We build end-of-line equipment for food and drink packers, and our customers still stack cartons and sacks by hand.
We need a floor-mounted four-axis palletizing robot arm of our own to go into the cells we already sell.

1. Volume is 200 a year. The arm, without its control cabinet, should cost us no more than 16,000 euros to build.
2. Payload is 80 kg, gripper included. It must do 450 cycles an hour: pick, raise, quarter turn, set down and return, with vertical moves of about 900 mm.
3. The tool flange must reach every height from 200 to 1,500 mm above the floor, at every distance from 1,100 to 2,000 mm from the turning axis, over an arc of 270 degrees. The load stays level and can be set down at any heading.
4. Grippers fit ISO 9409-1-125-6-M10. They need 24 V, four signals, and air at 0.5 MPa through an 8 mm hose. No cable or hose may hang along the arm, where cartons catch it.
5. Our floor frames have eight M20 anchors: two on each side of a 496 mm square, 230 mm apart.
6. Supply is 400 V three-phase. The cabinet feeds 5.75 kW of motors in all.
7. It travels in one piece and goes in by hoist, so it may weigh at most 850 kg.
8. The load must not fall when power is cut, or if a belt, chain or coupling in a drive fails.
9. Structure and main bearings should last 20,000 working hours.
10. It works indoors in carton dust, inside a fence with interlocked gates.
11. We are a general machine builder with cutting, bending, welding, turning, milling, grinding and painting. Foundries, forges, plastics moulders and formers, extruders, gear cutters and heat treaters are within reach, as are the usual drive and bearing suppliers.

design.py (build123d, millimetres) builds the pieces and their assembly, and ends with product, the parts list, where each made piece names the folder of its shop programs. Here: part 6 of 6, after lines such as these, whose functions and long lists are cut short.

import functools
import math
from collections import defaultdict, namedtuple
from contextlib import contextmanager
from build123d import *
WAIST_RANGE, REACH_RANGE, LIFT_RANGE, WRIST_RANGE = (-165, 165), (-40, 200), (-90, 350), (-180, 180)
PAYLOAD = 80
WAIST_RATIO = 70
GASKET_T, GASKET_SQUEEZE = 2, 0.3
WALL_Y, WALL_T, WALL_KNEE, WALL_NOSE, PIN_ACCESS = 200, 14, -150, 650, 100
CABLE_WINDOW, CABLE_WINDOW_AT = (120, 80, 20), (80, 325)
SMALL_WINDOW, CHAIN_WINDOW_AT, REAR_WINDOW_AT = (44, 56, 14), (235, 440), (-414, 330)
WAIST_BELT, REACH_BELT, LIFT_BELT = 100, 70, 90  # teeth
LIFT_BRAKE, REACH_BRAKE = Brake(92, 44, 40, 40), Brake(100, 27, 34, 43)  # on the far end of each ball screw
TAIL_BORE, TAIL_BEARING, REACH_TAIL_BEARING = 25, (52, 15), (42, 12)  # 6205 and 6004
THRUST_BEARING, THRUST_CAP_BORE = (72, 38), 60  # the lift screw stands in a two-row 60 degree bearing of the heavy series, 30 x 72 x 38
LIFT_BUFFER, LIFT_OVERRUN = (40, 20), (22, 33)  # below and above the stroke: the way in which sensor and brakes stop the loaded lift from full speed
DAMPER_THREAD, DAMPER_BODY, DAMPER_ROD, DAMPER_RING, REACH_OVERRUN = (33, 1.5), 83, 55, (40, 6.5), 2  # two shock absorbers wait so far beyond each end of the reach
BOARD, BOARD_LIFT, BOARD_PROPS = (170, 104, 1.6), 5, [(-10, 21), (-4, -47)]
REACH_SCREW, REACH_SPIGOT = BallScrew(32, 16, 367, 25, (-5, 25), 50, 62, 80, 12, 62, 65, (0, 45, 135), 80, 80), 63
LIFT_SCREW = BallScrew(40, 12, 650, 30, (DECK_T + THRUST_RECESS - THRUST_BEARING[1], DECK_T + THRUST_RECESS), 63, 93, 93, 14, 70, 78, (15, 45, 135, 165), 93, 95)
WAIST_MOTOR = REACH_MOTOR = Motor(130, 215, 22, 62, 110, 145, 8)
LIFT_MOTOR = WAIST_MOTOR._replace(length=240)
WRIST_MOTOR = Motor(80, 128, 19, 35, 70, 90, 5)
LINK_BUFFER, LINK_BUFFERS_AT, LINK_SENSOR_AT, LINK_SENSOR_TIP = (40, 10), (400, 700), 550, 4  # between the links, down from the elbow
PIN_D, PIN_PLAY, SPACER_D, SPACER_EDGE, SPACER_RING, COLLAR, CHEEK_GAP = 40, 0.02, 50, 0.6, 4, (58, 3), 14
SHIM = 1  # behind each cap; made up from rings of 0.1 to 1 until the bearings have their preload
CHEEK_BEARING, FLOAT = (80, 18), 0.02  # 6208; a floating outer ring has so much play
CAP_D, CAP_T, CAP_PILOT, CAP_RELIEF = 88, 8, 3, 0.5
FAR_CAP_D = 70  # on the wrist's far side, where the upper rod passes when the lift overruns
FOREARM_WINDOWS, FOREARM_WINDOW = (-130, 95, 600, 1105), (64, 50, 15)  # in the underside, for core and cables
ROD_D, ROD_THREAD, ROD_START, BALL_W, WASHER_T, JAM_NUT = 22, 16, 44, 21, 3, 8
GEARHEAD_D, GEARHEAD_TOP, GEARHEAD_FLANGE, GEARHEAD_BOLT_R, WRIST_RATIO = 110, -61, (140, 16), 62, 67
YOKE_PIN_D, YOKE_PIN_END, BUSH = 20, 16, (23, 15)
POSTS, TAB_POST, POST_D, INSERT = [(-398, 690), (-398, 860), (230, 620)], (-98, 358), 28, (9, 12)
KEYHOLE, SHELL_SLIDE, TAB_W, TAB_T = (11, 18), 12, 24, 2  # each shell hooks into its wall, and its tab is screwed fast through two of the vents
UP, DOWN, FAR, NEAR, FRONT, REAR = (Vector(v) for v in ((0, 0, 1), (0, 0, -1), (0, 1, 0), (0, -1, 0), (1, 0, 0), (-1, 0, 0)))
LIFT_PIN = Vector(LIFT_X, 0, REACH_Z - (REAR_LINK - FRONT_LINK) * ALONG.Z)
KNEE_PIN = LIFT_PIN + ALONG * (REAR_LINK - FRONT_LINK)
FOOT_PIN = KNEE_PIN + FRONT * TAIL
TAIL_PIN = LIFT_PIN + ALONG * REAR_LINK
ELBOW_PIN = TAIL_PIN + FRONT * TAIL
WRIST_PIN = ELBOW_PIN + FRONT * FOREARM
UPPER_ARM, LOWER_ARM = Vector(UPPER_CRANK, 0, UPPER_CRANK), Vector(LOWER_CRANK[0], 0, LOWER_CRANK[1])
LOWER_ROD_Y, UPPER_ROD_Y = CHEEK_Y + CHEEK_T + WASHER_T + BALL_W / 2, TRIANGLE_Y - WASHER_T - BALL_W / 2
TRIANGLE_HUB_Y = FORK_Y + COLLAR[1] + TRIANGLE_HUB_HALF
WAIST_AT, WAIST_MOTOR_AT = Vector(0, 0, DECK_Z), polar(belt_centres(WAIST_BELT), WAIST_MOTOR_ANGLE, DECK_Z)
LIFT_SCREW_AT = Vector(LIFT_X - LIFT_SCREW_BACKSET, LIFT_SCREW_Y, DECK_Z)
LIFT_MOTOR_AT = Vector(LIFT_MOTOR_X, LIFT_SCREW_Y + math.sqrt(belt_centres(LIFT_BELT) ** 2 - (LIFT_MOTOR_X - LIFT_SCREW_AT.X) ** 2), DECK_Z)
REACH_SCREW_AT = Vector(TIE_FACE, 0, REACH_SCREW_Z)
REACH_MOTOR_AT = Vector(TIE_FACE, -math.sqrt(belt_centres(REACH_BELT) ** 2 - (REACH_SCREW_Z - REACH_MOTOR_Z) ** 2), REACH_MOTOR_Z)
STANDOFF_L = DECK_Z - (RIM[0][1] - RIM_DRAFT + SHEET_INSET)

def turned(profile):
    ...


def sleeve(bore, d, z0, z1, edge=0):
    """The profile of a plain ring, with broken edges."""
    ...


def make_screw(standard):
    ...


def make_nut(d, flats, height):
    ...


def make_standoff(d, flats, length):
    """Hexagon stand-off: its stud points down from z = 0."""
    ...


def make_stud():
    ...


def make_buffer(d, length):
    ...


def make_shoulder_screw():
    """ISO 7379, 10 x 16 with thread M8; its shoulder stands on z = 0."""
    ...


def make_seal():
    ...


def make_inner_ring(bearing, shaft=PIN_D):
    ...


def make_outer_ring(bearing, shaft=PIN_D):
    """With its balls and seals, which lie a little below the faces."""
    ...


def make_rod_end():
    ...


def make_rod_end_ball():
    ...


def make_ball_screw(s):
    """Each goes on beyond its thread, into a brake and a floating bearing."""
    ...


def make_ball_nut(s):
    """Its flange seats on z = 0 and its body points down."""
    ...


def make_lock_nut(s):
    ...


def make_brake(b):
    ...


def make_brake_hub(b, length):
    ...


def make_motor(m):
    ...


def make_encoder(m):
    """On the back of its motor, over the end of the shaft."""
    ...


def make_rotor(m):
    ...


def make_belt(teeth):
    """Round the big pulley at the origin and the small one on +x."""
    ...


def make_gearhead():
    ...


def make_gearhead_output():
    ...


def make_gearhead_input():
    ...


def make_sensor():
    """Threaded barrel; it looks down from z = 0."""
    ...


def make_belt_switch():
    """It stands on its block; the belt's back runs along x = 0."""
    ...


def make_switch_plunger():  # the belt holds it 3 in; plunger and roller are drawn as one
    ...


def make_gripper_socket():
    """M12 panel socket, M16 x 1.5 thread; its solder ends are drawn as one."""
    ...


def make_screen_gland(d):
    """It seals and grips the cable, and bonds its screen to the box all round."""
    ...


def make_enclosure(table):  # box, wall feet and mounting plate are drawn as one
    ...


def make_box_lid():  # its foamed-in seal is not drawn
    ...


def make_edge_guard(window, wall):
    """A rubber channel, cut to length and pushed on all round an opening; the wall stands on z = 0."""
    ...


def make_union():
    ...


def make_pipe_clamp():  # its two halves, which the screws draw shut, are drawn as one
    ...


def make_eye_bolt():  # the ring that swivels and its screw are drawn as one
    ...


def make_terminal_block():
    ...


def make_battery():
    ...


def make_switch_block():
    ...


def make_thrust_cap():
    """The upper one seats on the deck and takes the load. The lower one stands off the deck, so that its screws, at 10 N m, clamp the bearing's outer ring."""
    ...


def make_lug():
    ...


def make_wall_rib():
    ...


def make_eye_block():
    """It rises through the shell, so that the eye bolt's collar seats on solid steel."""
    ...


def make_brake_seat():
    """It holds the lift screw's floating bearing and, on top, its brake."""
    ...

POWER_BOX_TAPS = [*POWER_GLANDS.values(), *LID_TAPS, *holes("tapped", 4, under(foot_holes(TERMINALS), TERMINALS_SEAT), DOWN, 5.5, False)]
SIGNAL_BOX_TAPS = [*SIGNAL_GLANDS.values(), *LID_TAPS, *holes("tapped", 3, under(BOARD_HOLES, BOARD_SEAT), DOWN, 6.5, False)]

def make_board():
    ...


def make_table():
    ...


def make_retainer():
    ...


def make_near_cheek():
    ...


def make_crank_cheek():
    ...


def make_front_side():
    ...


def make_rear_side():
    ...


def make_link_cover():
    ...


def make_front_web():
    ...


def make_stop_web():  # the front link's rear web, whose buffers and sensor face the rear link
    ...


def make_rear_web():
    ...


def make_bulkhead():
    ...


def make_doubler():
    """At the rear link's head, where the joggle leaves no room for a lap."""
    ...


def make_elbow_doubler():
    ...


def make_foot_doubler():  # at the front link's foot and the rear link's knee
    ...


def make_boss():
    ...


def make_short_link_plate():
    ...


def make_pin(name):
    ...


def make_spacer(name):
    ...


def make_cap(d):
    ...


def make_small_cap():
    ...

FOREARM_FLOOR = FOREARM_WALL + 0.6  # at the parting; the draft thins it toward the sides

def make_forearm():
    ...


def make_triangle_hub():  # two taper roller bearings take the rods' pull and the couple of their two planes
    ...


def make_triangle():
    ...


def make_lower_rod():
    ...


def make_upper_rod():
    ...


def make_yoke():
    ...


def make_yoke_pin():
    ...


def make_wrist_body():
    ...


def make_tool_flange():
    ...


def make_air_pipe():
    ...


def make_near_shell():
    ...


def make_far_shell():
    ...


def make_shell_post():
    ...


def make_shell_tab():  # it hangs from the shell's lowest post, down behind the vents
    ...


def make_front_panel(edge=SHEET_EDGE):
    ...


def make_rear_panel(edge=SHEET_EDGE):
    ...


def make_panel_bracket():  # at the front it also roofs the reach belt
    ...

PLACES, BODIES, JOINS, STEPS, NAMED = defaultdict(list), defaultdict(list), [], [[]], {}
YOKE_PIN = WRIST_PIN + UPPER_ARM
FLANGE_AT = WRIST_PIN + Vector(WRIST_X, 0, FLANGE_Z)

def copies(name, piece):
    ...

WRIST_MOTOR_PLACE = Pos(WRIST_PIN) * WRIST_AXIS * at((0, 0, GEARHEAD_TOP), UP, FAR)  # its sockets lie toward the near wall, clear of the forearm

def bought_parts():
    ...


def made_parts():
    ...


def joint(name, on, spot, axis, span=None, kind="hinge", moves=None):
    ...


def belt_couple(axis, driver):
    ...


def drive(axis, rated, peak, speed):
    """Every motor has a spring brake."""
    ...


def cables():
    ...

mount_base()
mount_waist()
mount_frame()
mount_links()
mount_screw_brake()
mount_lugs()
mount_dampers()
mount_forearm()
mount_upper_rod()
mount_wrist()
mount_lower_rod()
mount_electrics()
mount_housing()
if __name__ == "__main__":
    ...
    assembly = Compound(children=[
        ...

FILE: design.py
        *copies("Shim", turned(sleeve(PIN_D, SPACER_D - 0.1, 0, SHIM))),  # Shim
        *copies("Shaft seal", make_seal()),  # Shaft seal
        *copies("Long spacer", make_spacer("Long spacer")),  # Long spacer
        *copies("Lift ball screw", make_ball_screw(LIFT_SCREW)),  # Lift ball screw
        *copies("Lift ball nut", make_ball_nut(LIFT_SCREW)),  # Lift ball nut
        *copies("Lift floating bearing", make_outer_ring(TAIL_BEARING, TAIL_BORE)),  # Lift floating bearing
        *copies("Lift floating ring", make_inner_ring(TAIL_BEARING, TAIL_BORE)),  # Lift floating ring
        *copies("Brake seat", make_brake_seat()),  # Brake seat
        *copies("Screw brake", make_brake(LIFT_BRAKE)),  # Screw brake
        *copies("Screw brake hub", make_brake_hub(LIFT_BRAKE, LIFT_BRAKE.length)),  # Screw brake hub
        *copies("Lift fixed bearing", make_outer_ring(THRUST_BEARING, LIFT_SCREW.journal)),  # Lift fixed bearing
        *copies("Lift fixed rings", make_inner_ring(THRUST_BEARING, LIFT_SCREW.journal)),  # Lift fixed rings
        *copies("Thrust cap", make_thrust_cap()),  # Thrust cap
        *copies("Lift lock nut", make_lock_nut(LIFT_SCREW)),  # Lift lock nut
        *copies("Lift motor", make_motor(LIFT_MOTOR)),  # Lift motor
        *copies("Lift rotor", make_rotor(LIFT_MOTOR)),  # Lift rotor
        *copies("Lift belt", make_belt(LIFT_BELT)),  # Lift belt
        *copies("Waist motor", make_motor(WAIST_MOTOR)),  # Waist motor
        *copies("Waist rotor", make_rotor(WAIST_MOTOR)),  # Waist rotor
        *copies("Reach table", make_table()),  # Reach table
        *copies("Near cheek", make_near_cheek()),  # Near cheek
        *copies("Crank cheek", make_crank_cheek()),  # Crank cheek
        *copies("Lug", make_lug()),  # Lug
        *copies("Rear side", make_rear_side()),  # Rear side
        *copies("Boss", make_boss()),  # Boss
        *copies("Doubler", make_doubler()),  # Doubler
        *copies("Elbow doubler", make_elbow_doubler()),  # Elbow doubler
        *copies("Foot doubler", make_foot_doubler()),  # Foot doubler
        *copies("Bulkhead", make_bulkhead()),  # Bulkhead
        *copies("Rear web", make_rear_web()),  # Rear web
        *copies("Link cover", make_link_cover()),  # Link cover
        *copies("Short link plate", make_short_link_plate()),  # Short link plate
        *copies("Link pin", make_pin("Link pin")),  # Link pin
        *copies("Pivot cap", make_cap(CAP_D)),  # Pivot cap
        *copies("Far wrist cap", make_cap(FAR_CAP_D)),  # Far wrist cap
        *copies("Front side", make_front_side()),  # Front side
        *copies("Front web", make_front_web()),  # Front web
        *copies("Stop web", make_stop_web()),  # Stop web
        *copies("Link buffer", make_buffer(*LINK_BUFFER)),  # Link buffer
        *copies("Link sensor", make_sensor()),  # Link sensor
        *copies("Link sensor nut", make_nut(12, 17, LINK_SENSOR_TIP)),  # Link sensor nut
        *copies("Foot pin", make_pin("Foot pin")),  # Foot pin
        *copies("Short spacer", make_spacer("Short spacer")),  # Short spacer
        *copies("Collar spacer", make_spacer("Collar spacer")),  # Collar spacer
        *copies("Foot spacer", make_spacer("Foot spacer")),  # Foot spacer
        *copies("Cheek bearing outer ring", make_outer_ring(CHEEK_BEARING)),  # Cheek bearing outer ring
        *copies("Cheek bearing inner ring", make_inner_ring(CHEEK_BEARING)),  # Cheek bearing inner ring
        *copies("Bearing retainer", make_retainer()),  # Bearing retainer
        *copies("Spacer ring", make_spacer("Spacer ring")),  # Spacer ring
        *copies("Forearm", make_forearm()),  # Forearm
        *copies("Forearm edge guard", make_edge_guard(FOREARM_WINDOW, FOREARM_FLOOR)),  # Forearm edge guard
        *copies("Elbow pin", make_pin("Elbow pin")),  # Elbow pin
        *copies("Triangle plate", make_triangle()),  # Triangle plate
        *copies("Triangle hub", make_triangle_hub()),  # Triangle hub
        *copies("Rod end washer", turned(sleeve(17, 30, 0, WASHER_T))),  # Rod end washer
        *copies("Yoke", make_yoke()),  # Yoke
        *copies("Yoke bush", turned(sleeve(YOKE_PIN_D, BUSH[0], 0, BUSH[1], 0.3))),  # Yoke bush
        *copies("Rod stud", make_stud()),  # Rod stud
        *copies("Stud nut", make_nut(ROD_THREAD, 24, JAM_NUT)),  # Stud nut
        *copies("Upper rod", make_upper_rod()),  # Upper rod
        *copies("Left rod end", make_rod_end()),  # Left rod end
        *copies("Left rod end ball", make_rod_end_ball()),  # Left rod end ball
        *copies("Left jam nut", make_nut(ROD_THREAD, 24, JAM_NUT)),  # Left jam nut
        *copies("Wrist body", make_wrist_body()),  # Wrist body
        *copies("Gearhead case", make_gearhead()),  # Gearhead case
        *copies("Gearhead output", make_gearhead_output()),  # Gearhead output
        *copies("Gearhead input", make_gearhead_input()),  # Gearhead input
        *copies("Wrist motor", make_motor(WRIST_MOTOR)),  # Wrist motor
        *copies("Wrist rotor", make_rotor(WRIST_MOTOR)),  # Wrist rotor
        *copies("Wrist encoder", make_encoder(WRIST_MOTOR)),  # Wrist encoder
        *copies("Tool flange", make_tool_flange()),  # Tool flange
        *copies("Pipe clamp", make_pipe_clamp()),  # Pipe clamp
        *copies("Air pipe", make_air_pipe()),  # Air pipe
        *copies("Air union", make_union()),  # Air union
        *copies("Gripper socket", make_gripper_socket()),  # Gripper socket
        *copies("Wrist pin", make_pin("Wrist pin")),  # Wrist pin
        *copies("Yoke pin", make_yoke_pin()),  # Yoke pin
        *copies("Yoke cap", make_small_cap()),  # Yoke cap
        *copies("Lower rod", make_lower_rod()),  # Lower rod
        *copies("Right rod end", make_rod_end()),  # Right rod end
        *copies("Right rod end ball", make_rod_end_ball()),  # Right rod end ball
        *copies("Right jam nut", make_nut(ROD_THREAD, 24, JAM_NUT)),  # Right jam nut
        *copies("Wall edge guard", make_edge_guard(CABLE_WINDOW, WALL_T)),  # Wall edge guard
        *copies("Small edge guard", make_edge_guard(SMALL_WINDOW, WALL_T)),  # Small edge guard
        *copies("Slide sensor", make_sensor()),  # Slide sensor
        *copies("Sensor nut", make_nut(12, 18, 6)),  # Sensor nut
        *copies("Switch block", make_switch_block()),  # Switch block
        *copies("Belt switch", make_belt_switch()),  # Belt switch
        *copies("Switch plunger", make_switch_plunger()),  # Switch plunger
        *copies("Power box", make_enclosure(POWER_BOX_TAPS)),  # Power box
        *copies("Signal box", make_enclosure(SIGNAL_BOX_TAPS)),  # Signal box
        *copies("Box lid", make_box_lid()),  # Box lid
        *copies("Screen gland M12", make_screen_gland(12)),  # Screen gland M12
        *copies("Screen gland M20", make_screen_gland(20)),  # Screen gland M20
        *copies("Screen gland M32", make_screen_gland(32)),  # Screen gland M32
        *copies("Board stand-off", make_standoff(3, 5.5, BOARD_LIFT)),  # Board stand-off
        *copies("Junction board", make_board()),  # Junction board
        *copies("Terminal block", make_terminal_block()),  # Terminal block
        *copies("Battery box", make_battery()),  # Battery box
        *copies("Panel stand-off", make_standoff(6, 10, STANDOFF_L)),  # Panel stand-off
        *copies("Near shell", make_near_shell()),  # Near shell
        *copies("Shell post", make_shell_post()),  # Shell post
        *copies("Insert", turned(sleeve(8, INSERT[0], -INSERT[1], 0))),  # Insert
        *copies("Rubber washer", turned(sleeve(10, 24, 0, TAB_T + GASKET_SQUEEZE))),  # Rubber washer
        *copies("Shoulder screw", make_shoulder_screw()),  # Shoulder screw
        *copies("Shell tab", make_shell_tab()),  # Shell tab
        *copies("Wall rib", make_wall_rib()),  # Wall rib
        *copies("Eye block", make_eye_block()),  # Eye block
        *copies("Eye bolt", make_eye_bolt()),  # Eye bolt
        *copies("Far shell", make_far_shell()),  # Far shell
        *copies("Front panel", make_front_panel()),  # Front panel
        *copies("Panel bracket", make_panel_bracket()),  # Panel bracket
        *copies("Rear panel", make_rear_panel()),  # Rear panel
        *copies("Blue screw M6x16", make_screw("ISO10642 M6x16")),  # Blue screw M6x16
        *copies("Blue screw M10x30", make_screw("ISO10642 M10x30")),  # Blue screw M10x30
        *copies("Button screw M4x12", make_screw("ISO7380 M4x12")),  # Button screw M4x12
        *copies("Button screw M6x12", make_screw("ISO7380 M6x12")),  # Button screw M6x12
        *copies("Button screw M8x12", make_screw("ISO7380 M8x12")),  # Button screw M8x12
        *copies("Button screw M8x20", make_screw("ISO7380 M8x20")),  # Button screw M8x20
        *copies("Button screw M10x30", make_screw("ISO7380 M10x30")),  # Button screw M10x30
        *copies("Cap screw M3x5", make_screw("ISO4762 M3x5")),  # Cap screw M3x5
        *copies("Cap screw M3x8", make_screw("ISO4762 M3x8")),  # Cap screw M3x8
        *copies("Cap screw M4x8", make_screw("ISO4762 M4x8")),  # Cap screw M4x8
        *copies("Cap screw M4x12", make_screw("ISO4762 M4x12")),  # Cap screw M4x12

        *copies("Cap screw M5x16", make_screw("ISO4762 M5x16")),  # Cap screw M5x16
        *copies("Cap screw M5x20", make_screw("ISO4762 M5x20")),  # Cap screw M5x20
        *copies("Cap screw M5x30", make_screw("ISO4762 M5x30")),  # Cap screw M5x30
        *copies("Cap screw M5x60", make_screw("ISO4762 M5x60")),  # Cap screw M5x60
        *copies("Cap screw M6x20", make_screw("ISO4762 M6x20")),  # Cap screw M6x20
        *copies("Cap screw M6x25", make_screw("ISO4762 M6x25")),  # Cap screw M6x25
        *copies("Cap screw M6x40", make_screw("ISO4762 M6x40")),  # Cap screw M6x40
        *copies("Cap screw M6x55", make_screw("ISO4762 M6x55")),  # Cap screw M6x55
        *copies("Cap screw M6x60", make_screw("ISO4762 M6x60")),  # Cap screw M6x60
        *copies("Cap screw M8x20", make_screw("ISO4762 M8x20")),  # Cap screw M8x20
        *copies("Cap screw M8x25", make_screw("ISO4762 M8x25")),  # Cap screw M8x25
        *copies("Cap screw M8x30", make_screw("ISO4762 M8x30")),  # Cap screw M8x30
        *copies("Cap screw M8x35", make_screw("ISO4762 M8x35")),  # Cap screw M8x35
        *copies("Cap screw M10x30", make_screw("ISO4762 M10x30")),  # Cap screw M10x30
        *copies("Cap screw M10x40", make_screw("ISO4762 M10x40")),  # Cap screw M10x40
        *copies("Cap screw M12x35", make_screw("ISO4762 M12x35")),  # Cap screw M12x35
        *copies("Cap screw M12x50", make_screw("ISO4762 M12x50")),  # Cap screw M12x50
        *copies("Cap screw M12x65", make_screw("ISO4762 M12x65")),  # Cap screw M12x65
        *copies("Cap screw M12x110", make_screw("ISO4762 M12x110")),  # Cap screw M12x110
        *copies("Cap screw M16x40", make_screw("ISO4762 M16x40")),  # Cap screw M16x40
        *copies("Cap screw M16x45", make_screw("ISO4762 M16x45")),  # Cap screw M16x45
        *copies("Countersunk screw M4x35", make_screw("ISO10642 M4x35")),  # Countersunk screw M4x35
        *copies("Countersunk screw M5x16", make_screw("ISO10642 M5x16")),  # Countersunk screw M5x16
        *copies("Countersunk screw M8x25", make_screw("ISO10642 M8x25")),  # Countersunk screw M8x25
        *copies("Cover screw M4x8", make_screw("ISO7380 M4x8")),  # Cover screw M4x8
        *copies("Earth screw M6x12", make_screw("ISO4762 M6x12")),  # Earth screw M6x12
        *copies("Zero screw M8x10", make_screw("ISO4762 M8x10")),  # Zero screw M8x10
        *copies("Set screw M6x10", make_screw("ISO4026 M6x10")),  # Set screw M6x10
    ])

    product = {
        "name": "Four-axis pantograph palletizing robot, 80 kg",
        "yearly": 200,
        "pieces": made_parts() | bought_parts(),
        "bodies": dict(BODIES),
        "joins": JOINS,
        "joints": [
            # The controller cuts the corners off the two strokes, to keep the elbow between 43 and 137 degrees, the front link 15 degrees above level
            # and the forearm within 95 degrees of level; the ranges here are the whole strokes
            # The link sensor cuts the drives if the links close too fast to stop, or come half a degree beyond the elbow's limits; at 42 and 138 degrees the link buffers meet.
            joint("waist", "base", WAIST_AT, UP, WAIST_RANGE, moves="frame"),
            joint("reach", "frame", FOOT_PIN, FRONT, REACH_RANGE, "slide"),
            joint("lift", "frame", LIFT_PIN, UP, LIFT_RANGE, "slide"),
            # The next eight hinges have no range of their own: they follow the two slides.
            joint("rear link", "lift", LIFT_PIN, FAR),
            joint("short link", "rear link", KNEE_PIN, FAR),
            joint("front link", "reach", FOOT_PIN, FAR),
            joint("forearm", "front link", ELBOW_PIN, FAR),
            joint("triangle", "front link", ELBOW_PIN + FAR * TRIANGLE_HUB_Y, FAR),
            joint("lower rod", "reach", FOOT_PIN + LOWER_ARM + FAR * LOWER_ROD_Y, FAR),
            joint("upper rod", "triangle", ELBOW_PIN + UPPER_ARM + FAR * UPPER_ROD_Y, FAR),
            joint("levelling", "forearm", WRIST_PIN, FAR, moves="wrist"),
            joint("wrist", "wrist", FLANGE_AT, UP, WRIST_RANGE, moves="flange"),
            joint("waist input", "frame", WAIST_AT, UP),
            joint("waist rotor", "frame", WAIST_MOTOR_AT, UP),
            joint("reach screw", "frame", REACH_SCREW_AT, REAR),
            joint("reach rotor", "frame", REACH_MOTOR_AT, REAR),
            joint("lift screw", "frame", LIFT_SCREW_AT, DOWN),
            joint("lift rotor", "frame", LIFT_MOTOR_AT, DOWN),
            joint("wrist rotor", "wrist", WRIST_MOTOR_PLACE.position, UP),
        ],
        "loops": [
            {"between": ["short link", "front link"], "at": FOOT_PIN, "axis": FAR},
            {"between": ["rear link", "forearm"], "at": TAIL_PIN, "axis": FAR},
            {"between": ["lower rod", "triangle"], "at": ELBOW_PIN + LOWER_ARM + FAR * LOWER_ROD_Y, "axis": FAR},
            {"between": ["upper rod", "wrist"], "at": YOKE_PIN, "axis": FAR},
        ],
        "couples": [
            {"follows": "waist input", "drive": "waist", "ratio": WAIST_RATIO, "between": ["Reducer input-1", "Reducer carrier-1"], "unit": True},
            {"follows": "reach screw", "drive": "reach", "ratio": 360 / REACH_SCREW.lead, "between": ["Reach ball screw-1", "Reach ball nut-1"], "unit": True},
            {"follows": "lift screw", "drive": "lift", "ratio": 360 / LIFT_SCREW.lead, "between": ["Lift ball screw-1", "Lift ball nut-1"], "unit": True},
            {"follows": "wrist rotor", "drive": "wrist", "ratio": WRIST_RATIO, "between": ["Gearhead input-1", "Gearhead output-1"], "unit": True},
            belt_couple("waist", "waist input"),
            belt_couple("reach", "reach screw"),
            belt_couple("lift", "lift screw"),
        ],
        "stops": [
            *[{"joint": "reach", "at": stroke + end * REACH_OVERRUN, "between": [NAMED["striker", hand], NAMED["damper", end, hand]]} for end, stroke in zip((-1, 1), REACH_RANGE) for hand in (-1, 1)],
            {"joint": "lift", "at": LIFT_RANGE[0] - LIFT_OVERRUN[0], "between": ["Lift plate-1", NAMED["lift low"]]},
            {"joint": "lift", "at": LIFT_RANGE[1] + LIFT_OVERRUN[1], "between": ["Lift plate-1", NAMED["lift high near"]]},
            {"joint": "lift", "at": LIFT_RANGE[1] + LIFT_OVERRUN[1], "between": ["Lift plate-1", NAMED["lift high far"]]},
        ],
        # Ratings: motor torque x belt 2 x reducer at 80%, or x belt 2 x screw at 90%; the wrist has no belt. Peak is 3 times rated, on the wrist twice. Speeds are those at 3000 rpm.
        "drives": [drive("waist", 800, 2400, 128), drive("reach", 5060, 15100, 400), drive("lift", 9000, 27000, 300), drive("wrist", 122, 244, 268)],
        "tools": [{"on": "Tool flange-1", "at": FLANGE_AT, "payload_kg": PAYLOAD}],
        # Supply, all from the cabinet, which holds four servo drives with their braking resistor, the 24 V supply and the two-channel stop circuit that cuts the drives and drops all six brakes;
        # the stop button, the gates, the six limit sensors of waist and slides, the link sensor and the two belt switches open that circuit:
        #   400 V drive outputs: 40 A poles of the power socket -> power trunk (12 phases: lift 2.5 mm2, waist and reach 1.5, wrist 1; earth 2.5) -> terminal block in the power box -> one cable to each motor, with its own earth core
        #     waist 4.3 A, 13 peak; reach 4.3 A, 13 peak; lift 5.9 A, 18 peak; wrist 2 A, 4 peak; the cabinet's breakers and the drives' current limits guard them
        #   24 V brake outputs: 10 A poles of the power socket -> power trunk (12 x 0.5 mm2) -> terminal block -> the motors' cables (0.8 A each, wrist 0.4 A) and one to each ball screw's brake (lift 1 A, reach 0.9 A)
        #   a second protective conductor of 10 mm2 joins the base plate to the frame
        #   5 V 0.6 A for four serial encoders and 24 V 0.5 A for sensors and gripper: signal socket -> signal trunk (32 x 0.25 mm2) -> junction board in the signal box
        #     -> one cable to each encoder (the wrist's also carries the gripper's 24 V and four signals, which branch at its plug to the gripper socket), to six slide sensors, two waist sensors, the link sensor and two belt switches
        #     the home sensor's lead ends on three poles of the signal socket
        #   the glands bond every screen to its box, and the boxes' feet stand on bare spots of the earthed wall
        #   3.6 V from the battery box keeps the encoders' counts, through the junction board
        #   air, 0.5 MPa: inlet -> 8 mm hose -> air pipe on the wrist -> push-in union for the gripper's hose
        "cables": cables(),
        "order": STEPS[0],
        # One cycle: down to the conveyor, up, round to the pallet, down, and back.
        "show": [
            {"move": {"reach": 60, "lift": 200}, "seconds": 1.3},
            {"move": {"reach": 20, "lift": 20}, "seconds": 1.2},
            {"move": {"waist": -90, "wrist": 180, "reach": 130, "lift": 60}, "seconds": 1.4},
            {"move": {"reach": 100, "lift": 240}, "seconds": 1.2},
            {"move": {"waist": 0, "wrist": 0, "reach": 0, "lift": 0}, "seconds": 1.6},
        ],
        "stands": False,
        "mounted": ["Base plate-1"],  # on a riser where the flange must go as low as the lift allows, and inside a fence with interlocked gates, which guards the open slot
        "spec": {"grams": 750000, "volts": 400, "watts": 5750, "mates": [["Tool flange-1", "PCD 125"]]},
    }
